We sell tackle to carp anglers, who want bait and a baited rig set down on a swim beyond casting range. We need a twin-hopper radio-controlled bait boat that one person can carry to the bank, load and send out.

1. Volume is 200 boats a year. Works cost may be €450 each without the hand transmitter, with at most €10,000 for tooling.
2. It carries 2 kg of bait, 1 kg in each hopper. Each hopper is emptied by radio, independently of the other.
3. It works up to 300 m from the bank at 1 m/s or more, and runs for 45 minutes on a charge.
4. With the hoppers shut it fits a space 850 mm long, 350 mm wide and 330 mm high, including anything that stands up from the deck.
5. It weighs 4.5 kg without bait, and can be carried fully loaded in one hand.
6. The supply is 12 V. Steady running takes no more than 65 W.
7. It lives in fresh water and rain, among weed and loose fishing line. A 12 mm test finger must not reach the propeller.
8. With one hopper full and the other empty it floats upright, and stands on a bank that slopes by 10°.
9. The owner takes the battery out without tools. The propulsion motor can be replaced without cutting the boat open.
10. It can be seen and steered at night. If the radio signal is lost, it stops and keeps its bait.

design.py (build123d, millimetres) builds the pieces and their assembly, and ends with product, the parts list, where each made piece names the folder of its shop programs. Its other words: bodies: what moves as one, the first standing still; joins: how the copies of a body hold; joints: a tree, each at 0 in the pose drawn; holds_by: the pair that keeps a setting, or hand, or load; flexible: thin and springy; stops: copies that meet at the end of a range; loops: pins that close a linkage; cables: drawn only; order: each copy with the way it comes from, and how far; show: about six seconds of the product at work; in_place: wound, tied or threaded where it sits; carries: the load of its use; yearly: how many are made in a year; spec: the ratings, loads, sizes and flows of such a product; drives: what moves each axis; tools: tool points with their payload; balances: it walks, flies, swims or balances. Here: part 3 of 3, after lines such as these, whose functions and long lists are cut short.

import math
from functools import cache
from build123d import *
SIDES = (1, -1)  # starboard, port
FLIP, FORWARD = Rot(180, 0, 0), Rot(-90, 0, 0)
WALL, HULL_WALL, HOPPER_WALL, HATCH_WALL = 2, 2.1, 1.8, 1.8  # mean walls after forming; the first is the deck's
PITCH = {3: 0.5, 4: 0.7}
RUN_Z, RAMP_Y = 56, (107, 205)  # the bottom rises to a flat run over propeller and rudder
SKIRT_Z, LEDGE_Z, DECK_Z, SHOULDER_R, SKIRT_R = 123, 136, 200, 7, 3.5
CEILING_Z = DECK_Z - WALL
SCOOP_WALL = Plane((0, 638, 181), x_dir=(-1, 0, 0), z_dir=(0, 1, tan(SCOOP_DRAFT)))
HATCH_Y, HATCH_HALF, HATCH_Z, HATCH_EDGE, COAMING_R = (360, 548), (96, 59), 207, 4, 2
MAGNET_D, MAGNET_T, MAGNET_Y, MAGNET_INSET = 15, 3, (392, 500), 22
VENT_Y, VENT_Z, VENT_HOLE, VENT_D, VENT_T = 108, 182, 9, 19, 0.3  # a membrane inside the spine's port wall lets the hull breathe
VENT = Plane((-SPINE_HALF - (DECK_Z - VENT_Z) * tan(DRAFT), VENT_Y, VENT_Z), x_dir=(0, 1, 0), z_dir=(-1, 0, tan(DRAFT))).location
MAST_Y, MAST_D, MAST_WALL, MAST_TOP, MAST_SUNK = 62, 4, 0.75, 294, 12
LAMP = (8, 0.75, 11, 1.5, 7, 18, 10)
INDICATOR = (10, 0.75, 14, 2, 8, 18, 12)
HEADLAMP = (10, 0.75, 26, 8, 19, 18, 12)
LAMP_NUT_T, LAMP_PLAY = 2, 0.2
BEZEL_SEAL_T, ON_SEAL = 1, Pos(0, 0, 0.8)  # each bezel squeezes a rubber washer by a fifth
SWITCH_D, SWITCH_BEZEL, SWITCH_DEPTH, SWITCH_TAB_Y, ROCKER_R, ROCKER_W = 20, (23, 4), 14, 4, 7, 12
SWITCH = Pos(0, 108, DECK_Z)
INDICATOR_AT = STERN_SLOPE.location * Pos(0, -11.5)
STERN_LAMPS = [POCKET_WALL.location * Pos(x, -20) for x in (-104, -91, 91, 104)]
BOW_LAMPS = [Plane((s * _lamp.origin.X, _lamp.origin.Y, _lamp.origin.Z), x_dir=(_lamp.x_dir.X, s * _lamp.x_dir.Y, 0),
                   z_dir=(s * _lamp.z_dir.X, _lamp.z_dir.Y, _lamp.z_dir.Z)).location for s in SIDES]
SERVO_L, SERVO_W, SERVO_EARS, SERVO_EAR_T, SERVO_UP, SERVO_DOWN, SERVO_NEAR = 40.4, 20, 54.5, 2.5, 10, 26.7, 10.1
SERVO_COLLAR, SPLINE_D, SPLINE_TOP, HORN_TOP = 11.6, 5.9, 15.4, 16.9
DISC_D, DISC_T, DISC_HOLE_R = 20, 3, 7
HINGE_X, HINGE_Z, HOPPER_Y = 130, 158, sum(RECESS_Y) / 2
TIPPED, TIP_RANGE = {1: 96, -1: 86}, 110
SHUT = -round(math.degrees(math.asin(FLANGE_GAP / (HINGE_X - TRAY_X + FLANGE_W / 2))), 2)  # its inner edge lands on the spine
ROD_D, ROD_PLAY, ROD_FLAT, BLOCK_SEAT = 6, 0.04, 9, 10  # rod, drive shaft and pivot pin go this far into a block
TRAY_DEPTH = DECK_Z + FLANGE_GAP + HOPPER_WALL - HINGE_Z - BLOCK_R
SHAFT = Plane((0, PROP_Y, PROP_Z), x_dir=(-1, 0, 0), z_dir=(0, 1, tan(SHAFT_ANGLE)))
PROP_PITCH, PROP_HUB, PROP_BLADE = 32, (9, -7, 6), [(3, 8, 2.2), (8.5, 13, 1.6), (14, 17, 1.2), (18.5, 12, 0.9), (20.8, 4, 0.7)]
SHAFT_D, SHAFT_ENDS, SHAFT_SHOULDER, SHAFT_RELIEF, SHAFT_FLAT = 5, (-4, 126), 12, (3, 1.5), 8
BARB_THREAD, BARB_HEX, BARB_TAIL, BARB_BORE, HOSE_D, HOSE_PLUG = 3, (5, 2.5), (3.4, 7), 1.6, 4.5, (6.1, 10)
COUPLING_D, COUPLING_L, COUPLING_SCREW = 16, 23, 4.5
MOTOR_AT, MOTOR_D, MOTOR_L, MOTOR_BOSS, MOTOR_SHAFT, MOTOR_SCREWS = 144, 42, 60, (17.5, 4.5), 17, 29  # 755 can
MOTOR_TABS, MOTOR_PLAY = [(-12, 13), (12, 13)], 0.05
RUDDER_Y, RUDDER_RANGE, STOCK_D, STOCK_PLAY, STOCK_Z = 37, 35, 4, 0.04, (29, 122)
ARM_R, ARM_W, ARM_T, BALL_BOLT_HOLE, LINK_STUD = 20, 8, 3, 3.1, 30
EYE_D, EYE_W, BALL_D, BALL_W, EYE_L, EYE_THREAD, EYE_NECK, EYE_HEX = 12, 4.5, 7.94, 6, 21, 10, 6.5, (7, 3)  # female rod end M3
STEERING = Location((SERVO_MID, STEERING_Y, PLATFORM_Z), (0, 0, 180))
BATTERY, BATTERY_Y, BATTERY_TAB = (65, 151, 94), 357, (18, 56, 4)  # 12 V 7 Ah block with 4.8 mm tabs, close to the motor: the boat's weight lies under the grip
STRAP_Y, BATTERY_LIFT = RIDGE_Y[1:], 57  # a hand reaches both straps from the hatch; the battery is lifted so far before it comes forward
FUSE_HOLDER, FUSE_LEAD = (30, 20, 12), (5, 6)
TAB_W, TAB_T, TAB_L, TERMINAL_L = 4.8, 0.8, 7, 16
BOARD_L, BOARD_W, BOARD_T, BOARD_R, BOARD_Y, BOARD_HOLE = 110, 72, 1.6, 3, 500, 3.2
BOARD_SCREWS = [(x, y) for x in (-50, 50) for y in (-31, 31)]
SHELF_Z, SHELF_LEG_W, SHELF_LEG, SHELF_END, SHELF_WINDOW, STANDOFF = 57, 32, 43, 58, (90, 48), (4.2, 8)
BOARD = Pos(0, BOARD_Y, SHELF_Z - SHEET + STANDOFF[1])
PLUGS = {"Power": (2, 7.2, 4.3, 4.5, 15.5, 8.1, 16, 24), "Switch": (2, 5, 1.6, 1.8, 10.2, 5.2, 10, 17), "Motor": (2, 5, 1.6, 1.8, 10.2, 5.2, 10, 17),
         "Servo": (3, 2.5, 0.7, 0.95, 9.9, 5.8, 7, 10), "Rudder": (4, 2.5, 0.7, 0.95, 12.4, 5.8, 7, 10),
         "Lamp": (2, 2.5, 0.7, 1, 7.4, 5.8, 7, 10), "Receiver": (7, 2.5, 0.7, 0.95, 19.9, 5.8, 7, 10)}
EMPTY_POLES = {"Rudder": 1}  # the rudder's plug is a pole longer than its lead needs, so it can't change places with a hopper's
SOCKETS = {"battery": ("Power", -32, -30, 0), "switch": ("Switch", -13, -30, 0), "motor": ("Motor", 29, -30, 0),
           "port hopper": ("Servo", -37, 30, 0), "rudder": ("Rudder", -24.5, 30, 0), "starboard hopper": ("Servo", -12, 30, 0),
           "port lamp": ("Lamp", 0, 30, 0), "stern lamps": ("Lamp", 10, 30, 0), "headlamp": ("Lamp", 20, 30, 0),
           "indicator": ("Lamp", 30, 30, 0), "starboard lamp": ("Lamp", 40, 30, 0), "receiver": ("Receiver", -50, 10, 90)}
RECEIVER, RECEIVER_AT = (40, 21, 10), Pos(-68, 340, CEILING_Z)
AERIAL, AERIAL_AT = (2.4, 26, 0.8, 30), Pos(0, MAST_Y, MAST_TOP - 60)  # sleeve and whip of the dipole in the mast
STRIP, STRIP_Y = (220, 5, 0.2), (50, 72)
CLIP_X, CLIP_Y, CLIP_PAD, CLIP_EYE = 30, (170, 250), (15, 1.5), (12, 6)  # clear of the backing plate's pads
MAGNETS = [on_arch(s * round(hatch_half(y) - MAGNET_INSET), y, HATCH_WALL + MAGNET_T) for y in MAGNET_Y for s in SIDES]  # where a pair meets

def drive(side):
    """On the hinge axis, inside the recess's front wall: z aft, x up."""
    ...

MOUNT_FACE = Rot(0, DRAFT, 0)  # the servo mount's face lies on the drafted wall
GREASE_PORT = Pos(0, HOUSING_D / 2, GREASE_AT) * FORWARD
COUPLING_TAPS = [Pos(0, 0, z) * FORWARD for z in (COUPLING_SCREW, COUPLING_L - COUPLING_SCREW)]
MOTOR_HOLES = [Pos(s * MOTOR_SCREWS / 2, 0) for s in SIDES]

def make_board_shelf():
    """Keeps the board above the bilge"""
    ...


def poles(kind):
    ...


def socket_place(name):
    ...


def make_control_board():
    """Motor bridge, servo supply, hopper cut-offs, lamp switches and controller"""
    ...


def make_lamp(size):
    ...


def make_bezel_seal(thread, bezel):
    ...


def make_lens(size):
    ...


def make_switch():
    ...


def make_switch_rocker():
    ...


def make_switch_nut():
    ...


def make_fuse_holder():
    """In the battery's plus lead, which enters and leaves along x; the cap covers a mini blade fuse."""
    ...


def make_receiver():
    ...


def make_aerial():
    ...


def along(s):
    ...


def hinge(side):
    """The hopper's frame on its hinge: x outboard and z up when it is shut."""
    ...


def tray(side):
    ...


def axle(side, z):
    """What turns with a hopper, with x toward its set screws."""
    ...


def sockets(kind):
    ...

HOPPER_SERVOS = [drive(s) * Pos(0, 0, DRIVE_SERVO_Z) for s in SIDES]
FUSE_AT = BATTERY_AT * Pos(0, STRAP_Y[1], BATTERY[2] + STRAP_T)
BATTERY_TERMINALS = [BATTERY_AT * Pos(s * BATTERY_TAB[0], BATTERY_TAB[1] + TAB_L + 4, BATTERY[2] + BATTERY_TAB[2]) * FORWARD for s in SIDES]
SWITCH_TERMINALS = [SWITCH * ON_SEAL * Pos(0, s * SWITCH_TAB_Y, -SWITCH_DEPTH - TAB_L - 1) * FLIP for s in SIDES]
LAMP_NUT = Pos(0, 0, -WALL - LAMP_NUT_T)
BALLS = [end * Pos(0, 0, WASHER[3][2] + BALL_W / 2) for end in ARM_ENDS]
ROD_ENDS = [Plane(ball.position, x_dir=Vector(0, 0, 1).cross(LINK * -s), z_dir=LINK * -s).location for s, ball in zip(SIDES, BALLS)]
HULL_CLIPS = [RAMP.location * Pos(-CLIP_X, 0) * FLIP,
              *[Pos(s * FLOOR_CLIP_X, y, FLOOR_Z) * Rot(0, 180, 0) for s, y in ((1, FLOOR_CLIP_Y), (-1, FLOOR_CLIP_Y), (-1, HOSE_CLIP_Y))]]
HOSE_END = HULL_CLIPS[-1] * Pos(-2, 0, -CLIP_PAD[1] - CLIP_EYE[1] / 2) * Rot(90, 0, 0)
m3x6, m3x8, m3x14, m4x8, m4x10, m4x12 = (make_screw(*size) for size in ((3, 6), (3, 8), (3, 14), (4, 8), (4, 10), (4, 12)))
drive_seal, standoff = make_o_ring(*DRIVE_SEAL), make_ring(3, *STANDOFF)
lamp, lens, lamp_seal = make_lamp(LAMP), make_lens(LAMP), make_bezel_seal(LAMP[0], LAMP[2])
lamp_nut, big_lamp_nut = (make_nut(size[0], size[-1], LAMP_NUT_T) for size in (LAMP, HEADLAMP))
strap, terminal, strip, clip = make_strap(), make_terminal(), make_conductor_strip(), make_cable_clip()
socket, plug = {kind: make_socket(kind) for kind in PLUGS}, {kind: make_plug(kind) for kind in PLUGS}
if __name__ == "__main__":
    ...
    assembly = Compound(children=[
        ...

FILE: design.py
        FUSE_AT * make_fuse_holder(),  # Fuse holder-1
        *[place * terminal for place in BATTERY_TERMINALS + SWITCH_TERMINALS],  # Push-on terminal
        Pos(0, BOARD_Y) * make_board_shelf(),  # Board shelf-1
        *[BOARD * Pos(x, y, -STANDOFF[1]) * standoff for x, y in BOARD_SCREWS],  # Standoff
        BOARD * make_control_board(),  # Control board-1
        *[BOARD * Pos(x, y, BOARD_T) * m3x6 for x, y in BOARD_SCREWS],  # Board screw
        *[place * socket["Power"] for place in sockets("Power")],  # Power socket
        *[place * plug["Power"] for place in sockets("Power")],  # Power plug
        *[place * socket["Switch"] for place in sockets("Switch")],  # Switch socket
        *[place * plug["Switch"] for place in sockets("Switch")],  # Switch plug
        *[place * socket["Motor"] for place in sockets("Motor")],  # Motor socket
        *[place * plug["Motor"] for place in sockets("Motor")],  # Motor plug
        *[place * socket["Servo"] for place in sockets("Servo")],  # Servo socket
        *[place * plug["Servo"] for place in sockets("Servo")],  # Servo plug
        *[place * socket["Rudder"] for place in sockets("Rudder")],  # Rudder socket
        *[place * plug["Rudder"] for place in sockets("Rudder")],  # Rudder plug
        *[place * socket["Lamp"] for place in sockets("Lamp")],  # Lamp socket
        *[place * plug["Lamp"] for place in sockets("Lamp")],  # Lamp plug
        *[place * socket["Receiver"] for place in sockets("Receiver")],  # Receiver socket
        *[place * plug["Receiver"] for place in sockets("Receiver")],  # Receiver plug
        RECEIVER_AT * make_receiver(),  # Receiver-1
        AERIAL_AT * make_aerial(),  # Aerial-1
        SWITCH * ON_SEAL * make_switch(),  # Main switch-1
        SWITCH * ON_SEAL * Pos(0, 0, 1) * make_switch_rocker(),  # Switch rocker-1
        SWITCH * ON_SEAL * make_bezel_seal(SWITCH_D, SWITCH_BEZEL[0]),  # Switch seal-1
        SWITCH * Pos(0, 0, -WALL - 4) * make_switch_nut(),  # Switch nut-1
        *[place * ON_SEAL * lamp for place in STERN_LAMPS],  # Stern lamp
        *[place * ON_SEAL * lens for place in STERN_LAMPS],  # Stern lens
        *[place * ON_SEAL * lamp for place in BOW_LAMPS],  # Bow lamp
        *[place * ON_SEAL * lens for place in BOW_LAMPS],  # Bow lens
        *[place * ON_SEAL * lamp_seal for place in STERN_LAMPS + BOW_LAMPS],  # Lamp seal
        *[place * LAMP_NUT * lamp_nut for place in STERN_LAMPS + BOW_LAMPS],  # Lamp nut
        SCOOP_WALL.location * ON_SEAL * make_lamp(HEADLAMP),  # Headlamp-1
        SCOOP_WALL.location * ON_SEAL * make_lens(HEADLAMP),  # Headlamp lens-1
        SCOOP_WALL.location * ON_SEAL * make_bezel_seal(HEADLAMP[0], HEADLAMP[2]),  # Headlamp seal-1
        INDICATOR_AT * ON_SEAL * make_lamp(INDICATOR),  # Battery indicator-1
        INDICATOR_AT * ON_SEAL * make_lens(INDICATOR),  # Indicator lens-1
        INDICATOR_AT * ON_SEAL * make_bezel_seal(INDICATOR[0], INDICATOR[2]),  # Indicator seal-1
        *[place * LAMP_NUT * big_lamp_nut for place in (SCOOP_WALL.location, INDICATOR_AT)],  # Large lamp nut
        *[Pos(0, y, CEILING_Z) * strip for y in STRIP_Y],  # Conductor strip
        *[Pos(s * CLIP_X, y, CEILING_Z) * clip for s in SIDES for y in CLIP_Y],  # Cable clip
        *[place * clip for place in HULL_CLIPS],  # Cable clip
    ])

# ---------------------------------------------------------------- The product

def copies(name, *numbers):
    return [f"{name}-{n}" for n in numbers]


def at(place, *point):
    return list((place * Pos(*point)).position)


def way(place, *vector):
    return [round(v, 6) for v in (place * Pos(*(vector or (0, 0, 1)))).position - place.position]


def made(name, material, finish, **more):
    return {name: {"folder": name.lower().replace(" ", "_"), "material": material, "finish": finish, **more}}


def thread(male, d, pitch, start, end):
    return {"male": male, "d": d, "pitch": pitch, "from": list(start), "to": list(end)}


def taps(places, d, start, end):
    return [thread(False, d, PITCH[d], at(p, 0, 0, start), at(p, 0, 0, end)) for p in places]


def stainless(size, finish="stainless steel"):
    return {"bought": size, "material": "stainless steel 304", "finish": finish}


def unit(name, material, finish, grams, *threads):
    return {"bought": name, "material": material, "finish": finish, "grams": grams, **({"threads": list(threads)} if threads else {})}


def barrel(size):
    return thread(True, *size[:2], (0, 0, 0), (0, 0, 1 - size[5]))


def barrel_nut(size):
    return thread(False, *size[:2], (0, 0, 0), (0, 0, LAMP_NUT_T))


def wire(d, colour, start, *through):
    """A lead from one terminal (a place, leaving along its z) through points to another."""
    *middle, end = through
    points = [start.position, *map(Vector, middle), end.position]
    ways = [way(start), *[list(((b - p).normalized() + (p - a).normalized()).normalized()) for a, p, b in zip(points, points[1:], points[2:])], way(end, 0, 0, -1)]
    return {"d": d, "finish": f"{colour} plastic", "through": [["hull", list(p), w] for p, w in zip(points, ways)]}


def pole(name, k):
    """Where a lead leaves its plug on the board."""
    kind = SOCKETS[name][0]
    return BOARD * socket_place(name) * Pos(poles(kind)[k], 0, PLUGS[kind][-1])


def over(name, k, high):
    return at(pole(name, k), 0, 0, high)


def ribbon(name, start, across, *through):
    """A flat lead: its cores lie side by side, and fan out to the poles of their plug."""
    kind = SOCKETS[name][0]
    count = PLUGS[kind][0] - EMPTY_POLES.get(kind, 0)
    shifts = [Vector(across) * (k - (count - 1) / 2) * CORE for k in range(count)]
    return [wire(CORE, CORE_COLOURS[k], Pos(shift) * start, *[Vector(p) + shift for p in through], over(name, k, 10), pole(name, k)) for k, shift in enumerate(shifts)]


def tail(place, size, k):
    """Where a lamp's plus (k = 0) or minus lead leaves its barrel."""
    return place * ON_SEAL * Pos(3 * k - 1.5, 0, -size[5]) * FLIP


def on_strip(x, k):
    return Pos(x, STRIP_Y[k], CEILING_Z - STRIP[2]) * FLIP


def clipped(x, z=CEILING_Z - CLIP_PAD[1] - CLIP_EYE[1] / 2):
    """Aft through the clips under the spine."""
    return [(x, y + dy, z) for y in CLIP_Y[::-1] for dy in (12, -12)]


def in_clip(n, shift=0):
    """Forward through a clip in the hull."""
    return sorted([at(HULL_CLIPS[n], shift, dy, -CLIP_PAD[1] - CLIP_EYE[1] / 2) for dy in (12, -12)], key=lambda p: p[1])


def servo_lead(place):
    return place * Pos(SERVO_NEAR, 0, 4 - SERVO_DOWN) * Rot(0, 90, 0)


def terminal_end(place):
    return place * Pos(0, 0, TERMINAL_L - TAB_L)


def fuse_end(side):
    return FUSE_AT * Pos(side * (FUSE_HOLDER[0] / 2 + FUSE_LEAD[1]), 0, FUSE_HOLDER[2] / 2) * Rot(0, 90 * side, 0)


POWER_WIRE, LAMP_WIRE, CORE, COAX = 2.8, 1.3, 1.2, 1.2
COLOURS, CORE_COLOURS = ("red", "black"), ("brown", "red", "orange", "yellow", "green", "blue", "white")
HOPPER_NAMES = {1: "starboard hopper", -1: "port hopper"}

# Supply rails
#   12 V, 5 A running and 13 A at most: battery - 15 A blade fuse in its own lead - XT60 plug - main switch (20 A), which cuts all drives - a pair of
#     MOSFETs, which blocks a reversed battery. The charger takes the XT60 plug of the fused lead, so battery and terminals stay in place.
#     Propeller motor, 4.3 A at full speed: H-bridge of four 35 to 50 A MOSFETs with Schottky freewheel diodes; two 1.5 mm2 leads to an XT30 plug.
#     By the shunt and its amplifier, the controller allows 10 A for 1 s, then throttles to 4.3 A; it holds the motor to 12 V, and if the propeller is stalled it cuts off for 10 s.
#     Headlamp, two bow lamps, four stern lamps (on two copper strips), battery indicator, buzzer: 0.25 A through a resettable fuse and low-side switches.
#     The buzzer is heard through the shell and its vent.
#   6.1 V, 5 A: XL4015 step-down. Rudder servo, 2 A at stall, and two hopper servos, 2.3 A each; three-core flat leads, each servo with its own potentiometer.
#     The rudder's lead ends in a four-pole plug, always live; the hoppers' leads end in three-pole plugs.
#     Each hopper servo has a MOSFET switch and a shunt of its own. The controller powers one at a time, so the rail carries 4.3 A at most, and only for its stroke:
#     a shut hopper lies on the deck by its weight, and a push on a tipped one turns the idle servo. Over 1.2 A for 0.3 s, or after 3 s, it cuts the servo off and sounds the buzzer.
#   5 V, 0.1 A: 78L05. Controller and six-channel receiver (seven-core flat lead, one channel spare; its aerial runs up the mast).
#     The controller takes the receiver's 3.3 V pulses on TTL-level inputs.
#   The controller senses the battery and throttles the motor under 12 V, 3 V a cell, since at 11 V this battery is all but empty; on loss of signal it stops the motor and leaves the hoppers shut and unpowered.
# All leads but the battery's own keep to the sides of its way out, or under it.
CABLES = [
    wire(POWER_WIRE, "red", terminal_end(BATTERY_TERMINALS[0]), (29, 443, 141), (40, 430, 143), (38, 408, 142), fuse_end(1)),
    wire(POWER_WIRE, "red", fuse_end(-1), (-37, 410, 142), (-32, 448, 138), over("battery", 1, 20), pole("battery", 1)),
    wire(POWER_WIRE, "black", terminal_end(BATTERY_TERMINALS[1]), (-26, 453, 126), over("battery", 0, 14), pole("battery", 0)),
    *[wire(POWER_WIRE, "red", pole("switch", k), (-8 + 5 * k, 462 + 2 * k, 92), (20, 452 + 4 * k, 92), (47 + 4 * k, 442 + 4 * k, 96), (50 + 4 * k, 412, 125), (41 + 4 * k, 360, 160),
           (38 + 4 * k, 318, 180), (37 + 4 * k, 284, 189), *clipped(CLIP_X - 2 + 4 * k),
           (22 + 4 * k, 126 - 8 * k, 172), (11 + 2 * k, 114 - 10 * k, 151), at(terminal_end(SWITCH_TERMINALS[k]), 0, 0, 5), terminal_end(SWITCH_TERMINALS[k])) for k in (0, 1)],
    *[wire(POWER_WIRE, ("yellow", "blue")[k], pole("motor", k), (33 + 4 * k, 464 + 3 * k, 91), (43 + 4 * k, 452, 82), (43 + 4 * k, 420, 54), *in_clip(1, 1.7 - 3.4 * k)[::-1],
           (43 + 4 * k, 316, 56), (39 + 4 * k, 282, 96 + 6 * k), (26 - 18 * k, 268, 106 + 6 * k),
           at(along(MOTOR_AT), *MOTOR_TABS[k], MOTOR_L + 4)[:2] + [99], along(MOTOR_AT) * Pos(MOTOR_TABS[k][0], MOTOR_TABS[k][1] + TAB_W / 2, MOTOR_L + 4) * FORWARD) for k in (0, 1)],
    *ribbon("rudder", servo_lead(STEERING), (0, 0, 1), (-28, 102, 74), (-30, 125, 62), *in_clip(0), (-46, 202, 46), (-49, 320, 42), *in_clip(2, 3.5),
            (-54, 420, 54), (-58, 458, 80), (-42, 490, 91), (-27, 518, 91)),
    *[core for s, place, x in zip(SIDES, HOPPER_SERVOS, (-2, -38)) for core in ribbon(
        HOPPER_NAMES[s], servo_lead(place), (1, 0, 0), at(servo_lead(place), 0, 0, 5), (s * 118, 379, 179), (s * 85, 410, 165), (s * 58, 468, 128), (s * 43, 502, 96), (x, 520, 91))],
    *ribbon("receiver", RECEIVER_AT * Pos(-RECEIVER[0] / 2, 0, -RECEIVER[2] / 2) * Rot(0, -90, 0), (0, 0, 1), (-100, 352, 186), (-90, 410, 148), (-62, 490, 106)),
    wire(COAX, "grey", RECEIVER_AT * Pos(RECEIVER[0] / 2, 0, -RECEIVER[2] / 2) * Rot(0, 90, 0), (-39, 330, 193), (-35, 300, 193), *clipped(4 - CLIP_X), (-22, 100, 180), (-8, MAST_Y + 4, 164), (0, MAST_Y, 173),
         (0, MAST_Y, 182), (0, MAST_Y, DECK_Z), AERIAL_AT * FLIP),
    *[wire(LAMP_WIRE, COLOURS[k], pole("headlamp", k), over("headlamp", k, 10), (17 + 2 * k, 550, 112), (8 + 2 * k, 590, 160), at(tail(SCOOP_WALL.location, HEADLAMP, k), 0, 0, 10), tail(SCOOP_WALL.location, HEADLAMP, k)) for k in (0, 1)],
    *[wire(LAMP_WIRE, COLOURS[k], pole(name, k), over(name, k, 10), (s * (44 + 2 * k), 536 + 2 * k, 104), (s * (70 + 2 * k), 496, 140), (s * (92 + 2 * k), 486, 156), at(tail(place, LAMP, k), 0, 0, 7), tail(place, LAMP, k))
      for s, place, name in zip(SIDES, BOW_LAMPS, ("starboard lamp", "port lamp")) for k in (0, 1)],
    *[wire(LAMP_WIRE, COLOURS[k], pole("stern lamps", k), over("stern lamps", k, 10), (-8, 542 + 2 * k, 102), (-38 - 2 * k, 536 + 2 * k, 120), (-42 - 2 * k, 490, 142), (-41 - 2 * k, 370, 165),
           (-37 - 2 * k, 318, 183), (-35 - 2 * k, 284, 190), *clipped(2 - CLIP_X - 2 * k),
           (-28 - 2 * k, STRIP_Y[k] + 18, 184), (-28 - 2 * k, STRIP_Y[k] + 5, 184), on_strip(-28 - 2 * k, k)) for k in (0, 1)],
    *[wire(LAMP_WIRE, COLOURS[k], tail(place, LAMP, k), (at(tail(place, LAMP, k), 0, 0, 0)[0], STRIP_Y[k] - 5, 181), on_strip(at(tail(place, LAMP, k), 0, 0, 0)[0], k)) for place in STERN_LAMPS for k in (0, 1)],
    *[wire(LAMP_WIRE, COLOURS[k], pole("indicator", k), over("indicator", k, 10), (4, 546 + 2 * k, 108), (-41 - 2 * k, 540 + 2 * k, 126), (-46 - 2 * k, 490, 146), (-45 - 2 * k, 370, 168),
           (-41 - 2 * k, 318, 183), (-39 - 2 * k, 284, 190), *clipped(-2 - CLIP_X - 2 * k),
           (-34 - 2 * k, 90, 174), (-14 - 2 * k, 36, 165 - 4 * k), at(tail(INDICATOR_AT, INDICATOR, k), 0, 0, 7 + 3 * k), tail(INDICATOR_AT, INDICATOR, k)) for k in (0, 1)],
    # The grease hose, from the shaft housing to its plug under the hatch
    wire(HOSE_D, "white", along(0) * GREASE_PORT * Pos(0, 0, BARB_HEX[1] + BARB_TAIL[1]), (-16, 166, 94), (-43, 204, 88), (-43, 300, 54), *in_clip(2, -2),
         HOSE_END * Pos(0, 0, HOSE_PLUG[1] / 2 + BARB_TAIL[1])),
]

SERVO = "hobby servo standard 60 g, digital, metal gears, 180 deg, 2 N m at 6.8 V, with aluminium disc horn"
RUDDER_SERVO = "hobby servo standard 55 g, metal gears, 1 N m at 6 V, with aluminium arm"
ROD_END = "female rod end M3, right-hand, bore 3, 2.4 kN"
MOTOR = "brushed DC motor 755, 12 V 60 W, 7000 rpm, with cooling fan and suppression capacitors"
BEARING = "ball bearing 625-2RS 5 x 16 x 5, stainless"
MAIN_SWITCH = "sealed round rocker switch, hole 20, on-off, 20 A 12 V DC, with ring nut"
RED_LAMP, WHITE_LAMP = (f"panel LED lamp 8 mm, 12 V 0.2 W, {colour}, IP67" for colour in ("red", "white"))
HEAD_LAMP, LEVEL_LAMP = "panel LED lamp, bezel 26, hole 10, 12 V 1 W, white, IP67", "panel LED lamp 10 mm, 12 V 0.2 W, green, IP67"
CONNECTORS = {"Power": ("XT60 connector, 30 A", "yellow plastic", 3.3), "Switch": ("XT30 connector, male on the board, 30 A peak", "yellow plastic", 1),
              "Motor": ("XT30 connector, female on the board, 30 A peak", "yellow plastic", 1), "Servo": ("JST XH connector, 3 poles, 3 A", "white plastic", 1),
              "Rudder": ("JST XH connector, 4 poles, 3 A", "white plastic", 1),
              "Lamp": ("JST XH connector, 2 poles, 3 A", "white plastic", 1), "Receiver": ("JST XH connector, 7 poles, 3 A", "white plastic", 1)}
CONNECTOR_COPIES = [(kind, n + 1) for kind in PLUGS for n in range(len(sockets(kind)))]
BEDDED = ["Handle-1", *copies("Servo mount", 1, 2)]  # in sealant, which shuts their screws' holes in the deck
LOCKED = [("Propeller-1", "Propeller shaft-1"), ("Propeller nut-1", "Propeller shaft-1"), ("Rudder tube nut-1", "Rudder tube-1"),
          *[(f"{screw}-{n}", held) for screw, held in (("Coupling set screw", "Coupling-1"), ("Motor screw", "Motor-1"), ("Rudder set screw", "Rudder blade-1")) for n in (1, 2)],
          ("Grease barb-1", "Shaft housing-1"), *[(f"Plate screw-{n}", f"Clinch nut-{n}") for n in (1, 2)],
          ("Rudder set screw-3", "Tiller-1"), *[(f"Guard screw-{n}", f"Guard boss-{n}") for n in (1, 2, 3, 4)],
          *[(f"Hinge set screw-{n}", f"Hinge block-{block}") for n, block in enumerate((1, 1, 2, 3, 3, 4), 1)],
          *[(f"Flange screw-{n}", f"Disc horn-{(n + 1) // 2}") for n in (1, 2, 3, 4)],
          *zip(copies("Horn screw", 1, 2, 3), (*copies("Hopper servo output", 1, 2), "Rudder servo output-1"))]
HORN_THREAD = thread(False, 3, PITCH[3], (0, 0, SPLINE_TOP), (0, 0, SPLINE_TOP - 6))
SHEET_ALLOY, BAR_ALLOY, BRASS = "aluminium 5052-H32", "aluminium 6061-T6", "brass C360"
FORE, AFT, ABOVE, BELOW = way(SHAFT.location), way(SHAFT.location, 0, 0, -1), [0, 0, 1], [0, 0, -1]
ACROSS = way(SHAFT.location, 0, 1, 0)


def put(names, source=ABOVE, travel=30):
    return {"put": [names] if isinstance(names, str) else names, "from": source, "travel": travel}


def group(name, *steps):
    return {"group": name, "steps": [{"put": [steps[0]]}, *steps[1:]]}


def run(name, n, count):
    """The n-th set of so many copies."""
    return copies(name, *range(count * (n - 1) + 1, count * n + 1))


def hopper_body(n):
    return [f"{name}-{n}" for name in ("Hopper", "Hinge rod", "Drive shaft", "Drive seal", "Hopper servo output", "Disc horn", "Horn screw")] + [
        *run("Hinge block", n, 2), *run("Hopper washer", n, 4), *run("Hopper screw", n, 4), *run("Hinge set screw", n, 3), *run("Flange screw", n, 2)]


def ball_joint(n):
    return [f"{name}-{n}" for name in ("Rod end ball", "Link washer", "Link screw", "Link nut")]


def hopper_groups(n, side):
    """Built on the bench: the blocks on their rod, and the servo on its mount."""
    aft, fore = [0, -1, 0], [0, 1, 0]
    return [group(f"hinge {n}", f"Hinge rod-{n}", put(f"Hinge block-{2 * n - 1}", fore), put(f"Hinge block-{2 * n}", aft),
                  put(run("Hinge set screw", n, 3)[1:], way(axle(side, 0), 1, 0, 0))),
            group(f"mount {n}", f"Servo mount-{n}", put(f"Drive bush-{n}", fore, 40)),
            {"group": f"hopper drive {n}", "steps": [
                {"put": [f"Hopper servo-{n}", f"Hopper servo output-{n}"]}, put(f"Disc horn-{n}", aft), put(f"Horn screw-{n}", aft), put(f"Drive shaft-{n}", aft),
                put(run("Flange screw", n, 2), aft, 50), put(f"Drive seal-{n}", aft, 40), put(f"@mount {n}", aft, 70), put(run("Servo screw", n, 4), fore, 40)]}]


def hopper_steps(n, side):
    up = way(hinge(side))
    return [{"put": [f"@hopper drive {n}"], "path": [[0, 8, 0], [-side * 1.9, 10, 0], [-side * 1, 9, 0], [-side * 20, 0, -80]]},
            *[put(run(name, n, 2), way(drive(side) * MOUNT_FACE), 20) for name in ("Mount washer", "Mount screw")],
            {"put": [f"@hinge {n}"], "path": [[0, -BLOCK_SEAT - 0.5, 0], [0, 0, 70]]},
            put(f"Pivot pin-{n}", [0, -1, 0], 26), put(f"Hinge set screw-{3 * n - 2}", way(axle(side, 0), 1, 0, 0)),
            put(f"Hopper-{n}", up), put(run("Hopper washer", n, 4), up, 50), put(run("Hopper screw", n, 4), up, 50)]


def lamp_steps(seal, body, dome, nut, place):
    return [put(seal, way(place)), put([body, dome], way(place)), put(nut, way(place, 0, 0, -1), 20)]


product = {
    "name": "Twin-hopper radio-controlled bait boat",
    "yearly": 200,
    "pieces": {
        **made("Hull", "HIPS", "black plastic"),
        **made("Deck", "HIPS", "#dcf018 plastic"),
        **made("Hatch", "HIPS", "black plastic"),
        **made("Hopper", "HIPS", "black plastic"),
        **made("Battery tray", "HIPS", "black plastic"),
        **made("Hatch gasket", "foam", "black rubber"),
        **made("Handle", BAR_ALLOY, "black anodised"),
        **made("Backing plate", SHEET_ALLOY, "aluminium"),
        **made("Mast socket", BRASS, "brass"),
        **made("Mast", "PA6", "black plastic"),
        **made("Flag", "PET", "#d8202a plastic", flexible=True),
        **made("Hinge block", BAR_ALLOY, "black anodised"),
        **made("Hinge rod", BAR_ALLOY, "aluminium"),
        **made("Pivot pin", BRASS, "brass"),
        **made("Servo mount", BAR_ALLOY, "aluminium"),
        **made("Drive bush", BRASS, "brass"),
        **made("Drive shaft", "stainless steel 303", "stainless steel"),
        **made("Stern tube", BRASS, "brass"),
        **made("Stern bush", "phosphor bronze", "bronze"),
        **made("Shaft housing", BAR_ALLOY, "aluminium"),
        **made("Thrust washer", "stainless steel 303", "stainless steel"),
        **made("Propeller shaft", "stainless steel 316", "stainless steel"),
        **made("Motor bracket", SHEET_ALLOY, "aluminium"),
        **made("Motor plate", SHEET_ALLOY, "aluminium"),
        **made("Rudder tube", BRASS, "brass"),
        **made("Rudder bush", BRASS, "brass"),
        **made("Rudder stock", "stainless steel 316", "stainless steel"),
        **made("Rudder blade", BAR_ALLOY, "aluminium"),
        **made("Tiller", BAR_ALLOY, "aluminium"),
        **made("Nut bar", BAR_ALLOY, "aluminium"),
        **made("Guard boss", BAR_ALLOY, "aluminium"),
        **made("Steering platform", SHEET_ALLOY, "aluminium"),
        **made("Propeller guard", SHEET_ALLOY, "aluminium"),
        **made("Board shelf", SHEET_ALLOY, "aluminium"),
        **made("Control board", "FR4", "green plastic"),
        **{name: stainless(size) for name, size in {
            "Handle screw": "ISO7380 M4x12", "Hinge set screw": "ISO4026 M4x5", "Mount washer": "ISO7089 M4", "Mount screw": "ISO7380 M4x10",
            "Flange screw": "ISO7380 M3x6", "Horn screw": "ISO7380 M3x6", "Servo screw": "ISO7380 M4x10", "Coupling set screw": "ISO4026 M3x5",
            "Motor screw": "ISO7380 M4x10", "Plate screw": "ISO7380 M4x8", "Clinch nut": "CLINCH M4",
            "Rudder tube washer": "ISO7089 M10", "Rudder tube nut": "ISO4035 M10x1", "Rudder set screw": "ISO4026 M3x5",
            "Steering rod": f"ROD M3x{LINK_STUD}", "Rod nut": "ISO4035 M3", "Link washer": "ISO7089 M3", "Link screw": "ISO7380 M3x14", "Link nut": "ISO10511 M3",
            "Guard screw": "ISO7380 M3x6", "Standoff": "STANDOFF M3x8", "Board screw": "ISO7380 M3x6"}.items()},
        "Hopper screw": stainless("ISO7380 M3x8", "blackened steel"),
        "Hopper washer": stainless("ISO7089 M3", "blackened steel"),
        "Deck magnet": {"bought": f"MAGNET {MAGNET_D}x{MAGNET_T}"},
        "Hatch magnet": {"bought": f"MAGNET {MAGNET_D}x{MAGNET_T}"},
        "Vent": unit(f"self-adhesive waterproof membrane vent {VENT_D} mm, for a {VENT_HOLE} mm hole, IP67", "PET", "white plastic", 0.1),
        "Tiller washer": {"bought": "NYLON M4"},
        "Drive seal": {"bought": "ORING 5.5x1.5", "material": "rubber NBR"},
        "Tube seal": {"bought": "ORING 10x1.5", "material": "rubber NBR"},
        "Shaft seal": unit("rotary shaft seal 5 x 12 x 5, type A, FKM", "rubber FKM", "black rubber", 1.1),
        "Grease barb": unit("hose barb fitting M3, hose 3 mm, straight, brass", BRASS, "nickel", 1, thread(True, BARB_THREAD, PITCH[3], (0, 0, 0), (0, 0, -1.5 * BARB_THREAD))),
        "Hose plug": unit("plug for hose 3 mm", "PP", "red plastic", 0.3),
        "Stock seal": {"bought": "ORING 4x1.5", "material": "rubber NBR"},
        "Rudder tube gasket": unit("flat rubber washer 10 x 18 x 1.5", "rubber EPDM", "black rubber", 0.3),
        **{name: unit(f"flat rubber washer {inner} x {outer} x {BEZEL_SEAL_T}", "rubber EPDM", "black rubber", grams) for name, inner, outer, grams in (
            ("Lamp seal", LAMP[0], LAMP[2], 0.05), ("Indicator seal", INDICATOR[0], INDICATOR[2], 0.1),
            ("Headlamp seal", HEADLAMP[0], HEADLAMP[2], 0.5), ("Switch seal", SWITCH_D, SWITCH_BEZEL[0], 0.1))},
        "Rod end": unit(ROD_END, "steel", "zinc steel", 4.5, thread(False, 3, PITCH[3], (0, 0, -EYE_L), (0, 0, EYE_THREAD - EYE_L))),
        "Rod end ball": unit(ROD_END, "bearing steel 100Cr6", "chrome", 1.5),
        "Seam sealant": unit("marine polyurethane adhesive sealant", "polyurethane rubber", "black rubber", 17),
        "Mast cap": unit("soft end cap for 4 mm tube", "TPE", "black plastic", 0.1),
        "Tube potting": unit("marine epoxy potting compound", "epoxy resin", "grey plastic", 14),
        "Bearing outer ring": unit(BEARING, "stainless steel 420", "stainless steel", 3.8),
        "Bearing inner ring": unit(BEARING, "stainless steel 420", "stainless steel", 1.2),
        "Propeller": unit("boat propeller, 3 blades, 42 x 32, left-handed, M4 brass insert", "PA6-GF30", "black plastic", 4,
                          thread(False, 4, PITCH[4], (0, 0, PROP_HUB[2]), (0, 0, SHAFT_ENDS[0] - 1.5))),
        "Propeller nut": unit("high hexagon nut M4, 6 high, DIN 6330", "stainless steel 316", "stainless steel", 1.3,
                              thread(False, 4, PITCH[4], (0, 0, 0), (0, 0, SHAFT_SHOULDER - PROP_HUB[2]))),
        "Coupling": unit("flexible shaft coupling 5 x 5, D16 L23", BAR_ALLOY, "aluminium", 10, *taps(COUPLING_TAPS, 3, COUPLING_D / 2, SHAFT_D / 2)),
        "Motor": unit(MOTOR, "steel", "zinc steel", 258, *taps(MOTOR_HOLES, 4, 0, 5.5)),
        "Motor rotor": unit(MOTOR, "steel", "steel", 22),  # shaft and fan; the armature's mass counts with the can
        "Hopper servo": unit(SERVO, "PA6-GF30", "black plastic", 56),
        "Hopper servo output": unit(SERVO, "steel", "brass", 1.2, HORN_THREAD),
        "Disc horn": unit(SERVO, BAR_ALLOY, "aluminium", 2.4, *taps([Rot(0, 0, a) * Pos(DISC_HOLE_R, 0, HORN_TOP) for a in (0, 90, 180, 270)], 3, 0, -DISC_T)),
        "Rudder servo": unit(RUDDER_SERVO, "PA6-GF30", "black plastic", 53.8),
        "Rudder servo output": unit(RUDDER_SERVO, "steel", "brass", 1.2, HORN_THREAD),
        "Steering horn": unit(RUDDER_SERVO, BAR_ALLOY, "aluminium", 2),
        "Battery": unit("lithium iron phosphate battery 12.8 V 7 Ah, 151 x 65 x 94, with 15 A protection circuit", "ABS", "dark grey plastic", 900),
        "Battery strap": {**unit("hook-and-loop strap 20 x 400", "fabric", "black fabric", 5), "flexible": True},
        "Fuse holder": unit("in-line holder with mini blade fuse 15 A, splash-proof, on an adhesive pad", "PA6", "black plastic", 8),
        "Push-on terminal": unit("insulated push-on terminal 4.8 x 0.8, 15 A", "brass C260", "blue plastic", 0.8),
        **{f"{kind} {half}": unit(name, "PA6", finish, grams) for kind, (name, finish, grams) in CONNECTORS.items() for half in ("socket", "plug")},
        "Receiver": unit("radio receiver, 6 channels, 2.4 GHz, 5 V", "ABS", "black plastic", 9),
        "Aerial": unit("sleeve dipole antenna 2.4 GHz on a coaxial lead", "brass C260", "nickel", 0.6),
        "Main switch": unit(MAIN_SWITCH, "PA6", "black plastic", 5, thread(True, SWITCH_D, 1, (0, 0, 0), (0, 0, -SWITCH_DEPTH))),
        "Switch rocker": unit(MAIN_SWITCH, "PC", "black plastic", 1.5),
        "Switch nut": unit(MAIN_SWITCH, "PA6", "black plastic", 1, thread(False, SWITCH_D, 1, (0, 0, 0), (0, 0, 4))),
        "Stern lamp": unit(RED_LAMP, BRASS, "nickel", 4, barrel(LAMP)),
        "Stern lens": unit(RED_LAMP, "PC", "red plastic", 0.1),
        "Bow lamp": unit(WHITE_LAMP, BRASS, "nickel", 4, barrel(LAMP)),
        "Bow lens": unit(WHITE_LAMP, "PC", "clear", 0.1),
        "Lamp nut": unit("thin panel nut M8x0.75, hexagon 10, 2 thick, brass", BRASS, "nickel", 0.6, barrel_nut(LAMP)),
        "Headlamp": unit(HEAD_LAMP, BAR_ALLOY, "black anodised", 11, barrel(HEADLAMP)),
        "Headlamp lens": unit(HEAD_LAMP, "PC", "clear", 3),
        "Battery indicator": unit(LEVEL_LAMP, BRASS, "nickel", 6, barrel(INDICATOR)),
        "Indicator lens": unit(LEVEL_LAMP, "PC", "#cfe8d0 plastic", 0.2),
        "Large lamp nut": unit("thin panel nut M10x0.75, hexagon 12, 2 thick, brass", BRASS, "nickel", 0.8, barrel_nut(HEADLAMP)),
        "Conductor strip": unit("self-adhesive copper tape 5 mm", "copper", "copper", 1),
        "Cable clip": unit(f"self-adhesive cable clip {CLIP_PAD[0]} x {CLIP_PAD[0]}", "PA6", "white plastic", 0.6),
    },
    "bodies": {
        "hull": ["Hull-1"],
        "propeller": ["Propeller-1", "Propeller nut-1", "Propeller shaft-1", "Coupling-1", "Motor rotor-1", *copies("Coupling set screw", 1, 2),
                      *copies("Thrust washer", 1, 2), "Bearing inner ring-1"],
        "rudder": ["Rudder stock-1", "Rudder blade-1", "Tiller-1", *copies("Rudder set screw", 1, 2, 3), *ball_joint(1)],
        "steering horn": ["Rudder servo output-1", "Steering horn-1", "Horn screw-3", *ball_joint(2)],
        "steering rod": ["Steering rod-1", *copies("Rod end", 1, 2), *copies("Rod nut", 1, 2)],
        **{HOPPER_NAMES[s]: hopper_body(n) for n, s in enumerate(SIDES, 1)},
        "rocker": ["Switch rocker-1"],
    },
    "joins": [
        *[["Hull-1", f"{name}-1", "glue"] for name in ("Seam sealant", "Stern tube", "Tube potting", "Motor bracket", "Battery tray", "Board shelf", "Steering platform")],
        ["Tube potting-1", "Stern tube-1", "glue"], ["Stern bush-1", "Stern tube-1", "glue"], ["Rudder bush-1", "Rudder tube-1", "glue"],
        *[[name, held, "glue"] for name in run("Guard boss", 1, 4) for held in ("Hull-1", "Steering platform-1")],
        *[[name, "Steering platform-1", "glue"] for name in copies("Nut bar", 1, 2)],
        *[[name, "Hull-1", "glue"] for name in run("Cable clip", 2, 4)],
        ["Hose plug-1", "Cable clip-8", "clamp"], ["Fuse holder-1", "Battery strap-2", "glue"],
        *[["Deck-1", name, "glue"] for name in ("Seam sealant-1", "Hatch gasket-1", "Vent-1", "Mast socket-1", "Receiver-1", *copies("Pivot pin", 1, 2), *run("Deck magnet", 1, 4),
                                                *copies("Conductor strip", 1, 2), *run("Cable clip", 1, 4), *BEDDED)],
        *[[*pair, "glue"] for pair in LOCKED],
        *[["Hatch-1", name, "glue"] for name in run("Hatch magnet", 1, 4)],
        *[[f"Deck magnet-{n}", f"Hatch magnet-{n}", "magnet"] for n in (1, 2, 3, 4)],
        *[[f"{lens}-{n + 1}", f"{lamp}-{n + 1}", "glue"] for lens, lamp, count in (  # each lamp is bought with its lens sealed in
            ("Stern lens", "Stern lamp", 4), ("Bow lens", "Bow lamp", 2), ("Headlamp lens", "Headlamp", 1), ("Indicator lens", "Battery indicator", 1)) for n in range(count)],
        ["Mast-1", "Mast socket-1", "glue"], ["Flag-1", "Mast-1", "glue"], ["Aerial-1", "Mast-1", "glue"], ["Mast cap-1", "Mast-1", "press"],
        *[[f"Drive bush-{n}", f"Servo mount-{n}", "glue"] for n in (1, 2)],
        *[[name, "Shaft housing-1", "press"] for name in ("Bearing outer ring-1", "Shaft seal-1")],
        *[[name, "Motor bracket-1", "press"] for name in copies("Clinch nut", 1, 2)],
        *[[name, "Board shelf-1", "press"] for name in copies("Standoff", 1, 2, 3, 4)],  # self-clinching
        *[[name, held, "tie"] for name in copies("Battery strap", 1, 2) for held in ("Battery-1", "Battery tray-1")],  # shut by hook and loop
        *[[f"Push-on terminal-{n}", "Battery-1" if n < 3 else "Main switch-1", "press"] for n in (1, 2, 3, 4)],
        *[[f"{kind} socket-{n}", "Control board-1", "solder"] for kind, n in CONNECTOR_COPIES],
        *[[f"{kind} plug-{n}", f"{kind} socket-{n}", "press"] for kind, n in CONNECTOR_COPIES],  # plugs and terminals pull off by hand
    ],
    "joints": [
        {"name": "propeller", "type": "hinge", "on": "hull", "moves": "propeller", "at": at(along(0), 0, 0, 0), "axis": FORE},
        {"name": "rudder", "type": "hinge", "on": "hull", "moves": "rudder", "at": [0, RUDDER_Y, RUN_Z], "axis": ABOVE, "range": [-RUDDER_RANGE, RUDDER_RANGE]},
        {"name": "steering horn", "type": "hinge", "on": "hull", "moves": "steering horn", "at": at(STEERING, 0, 0, HORN_TOP), "axis": ABOVE, "range": [-RUDDER_RANGE, RUDDER_RANGE]},
        {"name": "steering rod", "type": "hinge", "on": "rudder", "moves": "steering rod", "at": at(BALLS[0], 0, 0, 0), "axis": ABOVE,
         "range": [-RUDDER_RANGE, RUDDER_RANGE]},  # the rod ends also tilt by 13 degrees
        *[{"name": name, "type": "hinge", "on": "hull", "moves": name, "at": [s * HINGE_X, HOPPER_Y, HINGE_Z], "axis": [0, s, 0],
           "range": [SHUT - TIPPED[s], TIP_RANGE - TIPPED[s]]} for s, name in HOPPER_NAMES.items()],
        {"name": "main switch", "type": "hinge", "on": "hull", "moves": "rocker", "at": at(SWITCH * ON_SEAL, 0, 0, 1), "axis": [-1, 0, 0], "range": [0, 20],
         "holds_by": ["Switch rocker-1", "Main switch-1"]},
    ],
    "loops": [{"between": ["steering rod", "steering horn"], "at": at(BALLS[1], 0, 0, 0), "axis": ABOVE}],
    "stops": [{"joint": HOPPER_NAMES[s], "at": SHUT - TIPPED[s], "between": [f"Hopper-{n}", "Deck-1"]} for n, s in enumerate(SIDES, 1)],
    "drives": [
        {"joint": "propeller", "by": ["Motor-1", "Motor rotor-1"], "rated": 0.065, "peak": 0.15, "speed": 36000},  # at 5 A, and at the 10 A limit
        {"joint": "rudder", "by": ["Rudder servo-1", "Rudder servo output-1"], "rated": 0.33, "peak": 1, "speed": 330},
        *[{"joint": HOPPER_NAMES[s], "by": [f"Hopper servo-{n}", f"Hopper servo output-{n}"], "rated": 0.6, "peak": 1.8, "speed": 100} for n, s in enumerate(SIDES, 1)],  # at 6.1 V
    ],
    "tools": [{"on": f"Hopper-{n}", "at": at(tray(s), 0, 0, -TRAY_DEPTH / 2), "payload_kg": 1} for n, s in enumerate(SIDES, 1)],
    "balances": True,  # it floats; on the bank it stands on its guard and both bilge runners
    "carries": [{"on": ["Handle-1"], "newtons": 59, "way": ABOVE}],
    "cables": CABLES,
    "order": [
        {"put": ["Hull-1"]},
        group("stern gland", "Stern tube-1", put("Stern bush-1", AFT, 15)),
        group("shaft", "Propeller shaft-1", put("Thrust washer-2", FORE, 20), put("Coupling-1", FORE)),
        group("fork", "Motor bracket-1", put(copies("Clinch nut", 1, 2), AFT, 10)),
        group("drive line", "Shaft housing-1", put("Tube seal-1", AFT, 10), put("Shaft seal-1", FORE, 45), put(["Bearing outer ring-1", "Bearing inner ring-1"], FORE, 40),
              put("Grease barb-1", ACROSS), put("@shaft", FORE, 175), put("Motor plate-1", FORE), put(["Motor-1", "Motor rotor-1"], FORE), put(copies("Motor screw", 1, 2), AFT, 60),
              put("@stern gland", AFT, 130), put("Thrust washer-1", AFT), put("Propeller nut-1", AFT), put(copies("Coupling set screw", 1, 2), ACROSS),
              put("@fork", AFT, 180), put(copies("Plate screw", 1, 2), FORE, 80)),
        {"put": ["@drive line"], "path": [[65 * v for v in FORE], [0, 0, 110]]},
        {"put": ["Tube potting-1"], "in_place": "poured"}, put("Propeller-1", AFT),
        group("trunk", "Rudder tube-1", put("Rudder tube gasket-1", ABOVE, 65), put("Rudder bush-1"), put("Stock seal-1")),
        put("@trunk", BELOW, 65), put("Rudder tube washer-1", ABOVE, 65), put("Rudder tube nut-1", ABOVE, 65),
        group("platform", "Steering platform-1", put(copies("Nut bar", 1, 2), BELOW, 45), put(["Rudder servo-1", "Rudder servo output-1"], [0, 1, 0]), put(run("Servo screw", 3, 4))),
        put("@platform", ABOVE, 80), put(run("Guard boss", 1, 4), ABOVE, 50),
        group("blade", "Rudder blade-1", put("Rudder stock-1", ABOVE, 35), put(copies("Rudder set screw", 1, 2), [0, 1, 0])),
        put("@blade", BELOW, 80), put("Tiller washer-1"),
        group("link", "Steering rod-1", *[step for n, place in enumerate(ROD_ENDS, 1) for step in (
            put(f"Rod nut-{n}", way(place)), put([f"Rod end-{n}", f"Rod end ball-{n}"], way(place)))]),
        group("linkage", "Tiller-1", put("Link washer-1"), put("@link"), put("Link washer-2", BELOW), put("Steering horn-1", BELOW),
              put(copies("Link screw", 1, 2)), put(copies("Link nut", 1, 2), BELOW)),
        put("@linkage"), put("Rudder set screw-3", [0, 1, 0], 15), put("Horn screw-3"),
        put("Propeller guard-1", BELOW, 60), put(run("Guard screw", 1, 4), BELOW),
        put("Battery tray-1", ABOVE, 110), *[put(f"Cable clip-{n}", way(place, 0, 0, -1), 15) for n, place in enumerate(HULL_CLIPS, 5)], put("Hose plug-1", [0, 1, 0], 20),
        group("electronics", "Control board-1", put([f"{kind} socket-{n}" for kind, n in CONNECTOR_COPIES])),
        group("shelf", "Board shelf-1", put(run("Standoff", 1, 4), BELOW, 12), put("@electronics"), put(run("Board screw", 1, 4))),
        put("@shelf", ABOVE, 110), put([f"{kind} plug-{n}" for kind, n in CONNECTOR_COPIES]),
        *[step for n, s in enumerate(SIDES, 1) for step in hopper_groups(n, s)],
        group("mast", "Mast-1", put("Flag-1", ABOVE, 60), put("Mast cap-1")),
        group("deck", "Deck-1", put(run("Deck magnet", 1, 2), way(MAGNETS[0])), put(run("Deck magnet", 2, 2), way(MAGNETS[2])), put("Hatch gasket-1"), put("Vent-1", way(VENT, 0, 0, -1), 20),
              put(copies("Conductor strip", 1, 2), BELOW, 80), put(run("Cable clip", 1, 4), BELOW, 80), put("Receiver-1", BELOW, 80), put("Mast socket-1", BELOW, 80),
              *[step for n, place in enumerate(STERN_LAMPS, 1) for step in lamp_steps(f"Lamp seal-{n}", f"Stern lamp-{n}", f"Stern lens-{n}", f"Lamp nut-{n}", place)],
              *[step for n, place in enumerate(BOW_LAMPS, 1) for step in lamp_steps(f"Lamp seal-{n + 4}", f"Bow lamp-{n}", f"Bow lens-{n}", f"Lamp nut-{n + 4}", place)],
              *lamp_steps("Headlamp seal-1", "Headlamp-1", "Headlamp lens-1", "Large lamp nut-1", SCOOP_WALL.location),
              *lamp_steps("Indicator seal-1", "Battery indicator-1", "Indicator lens-1", "Large lamp nut-2", INDICATOR_AT),
              *lamp_steps("Switch seal-1", "Main switch-1", "Switch rocker-1", "Switch nut-1", SWITCH), put(copies("Push-on terminal", 3, 4), BELOW),
              put("Handle-1"), put("Backing plate-1", BELOW, 80), put(copies("Handle screw", 1, 2), BELOW),
              *[step for n, s in enumerate(SIDES, 1) for step in hopper_steps(n, s)], put("@mast"), put("Aerial-1", BELOW, 120)),
        put("@deck", ABOVE, 40), {"put": ["Seam sealant-1"], "in_place": "poured"},  # gunned into the seam
        {"put": ["Battery-1"], "path": [[0, 0, BATTERY_LIFT], [0, sum(HATCH_Y) / 2 - BATTERY_Y, 0], [0, 0, 140]]},
        {"put": copies("Battery strap", 1, 2), "in_place": "tied"},
        put("Fuse holder-1", ABOVE, 90), put(copies("Push-on terminal", 1, 2), [0, 1, 0], 12),
        group("hatch", "Hatch-1", put(run("Hatch magnet", 1, 4), BELOW)), put("@hatch"),
    ],
    "show": [
        {"move": {name: SHUT - TIPPED[s] for s, name in HOPPER_NAMES.items()}, "seconds": 1},
        {"light": True, "seconds": 0.3},
        {"move": {"propeller": -1080, "rudder": RUDDER_RANGE}, "seconds": 1, "steady": True},
        {"move": {"propeller": -2520, "rudder": -RUDDER_RANGE}, "seconds": 1.2, "steady": True},
        {"move": {"propeller": -3240, "rudder": 0}, "seconds": 0.7, "steady": True},
        *[{"move": {HOPPER_NAMES[s]: TIP_RANGE - TIPPED[s]}, "seconds": 1.1} for s in SIDES[::-1]],
    ],
    "spec": {"grams": 4500, "size": [770, None, None], "volts": 12, "watts": 65,
             "loads": [{"joint": "propeller", "newton_metres": 0.08},  # dragging weed, until the controller throttles; clean, it takes 0.054
                       {"joint": "rudder", "newton_metres": 0.6},
                       *[{"joint": name, "newton_metres": 0.55} for name in HOPPER_NAMES.values()]]},
}
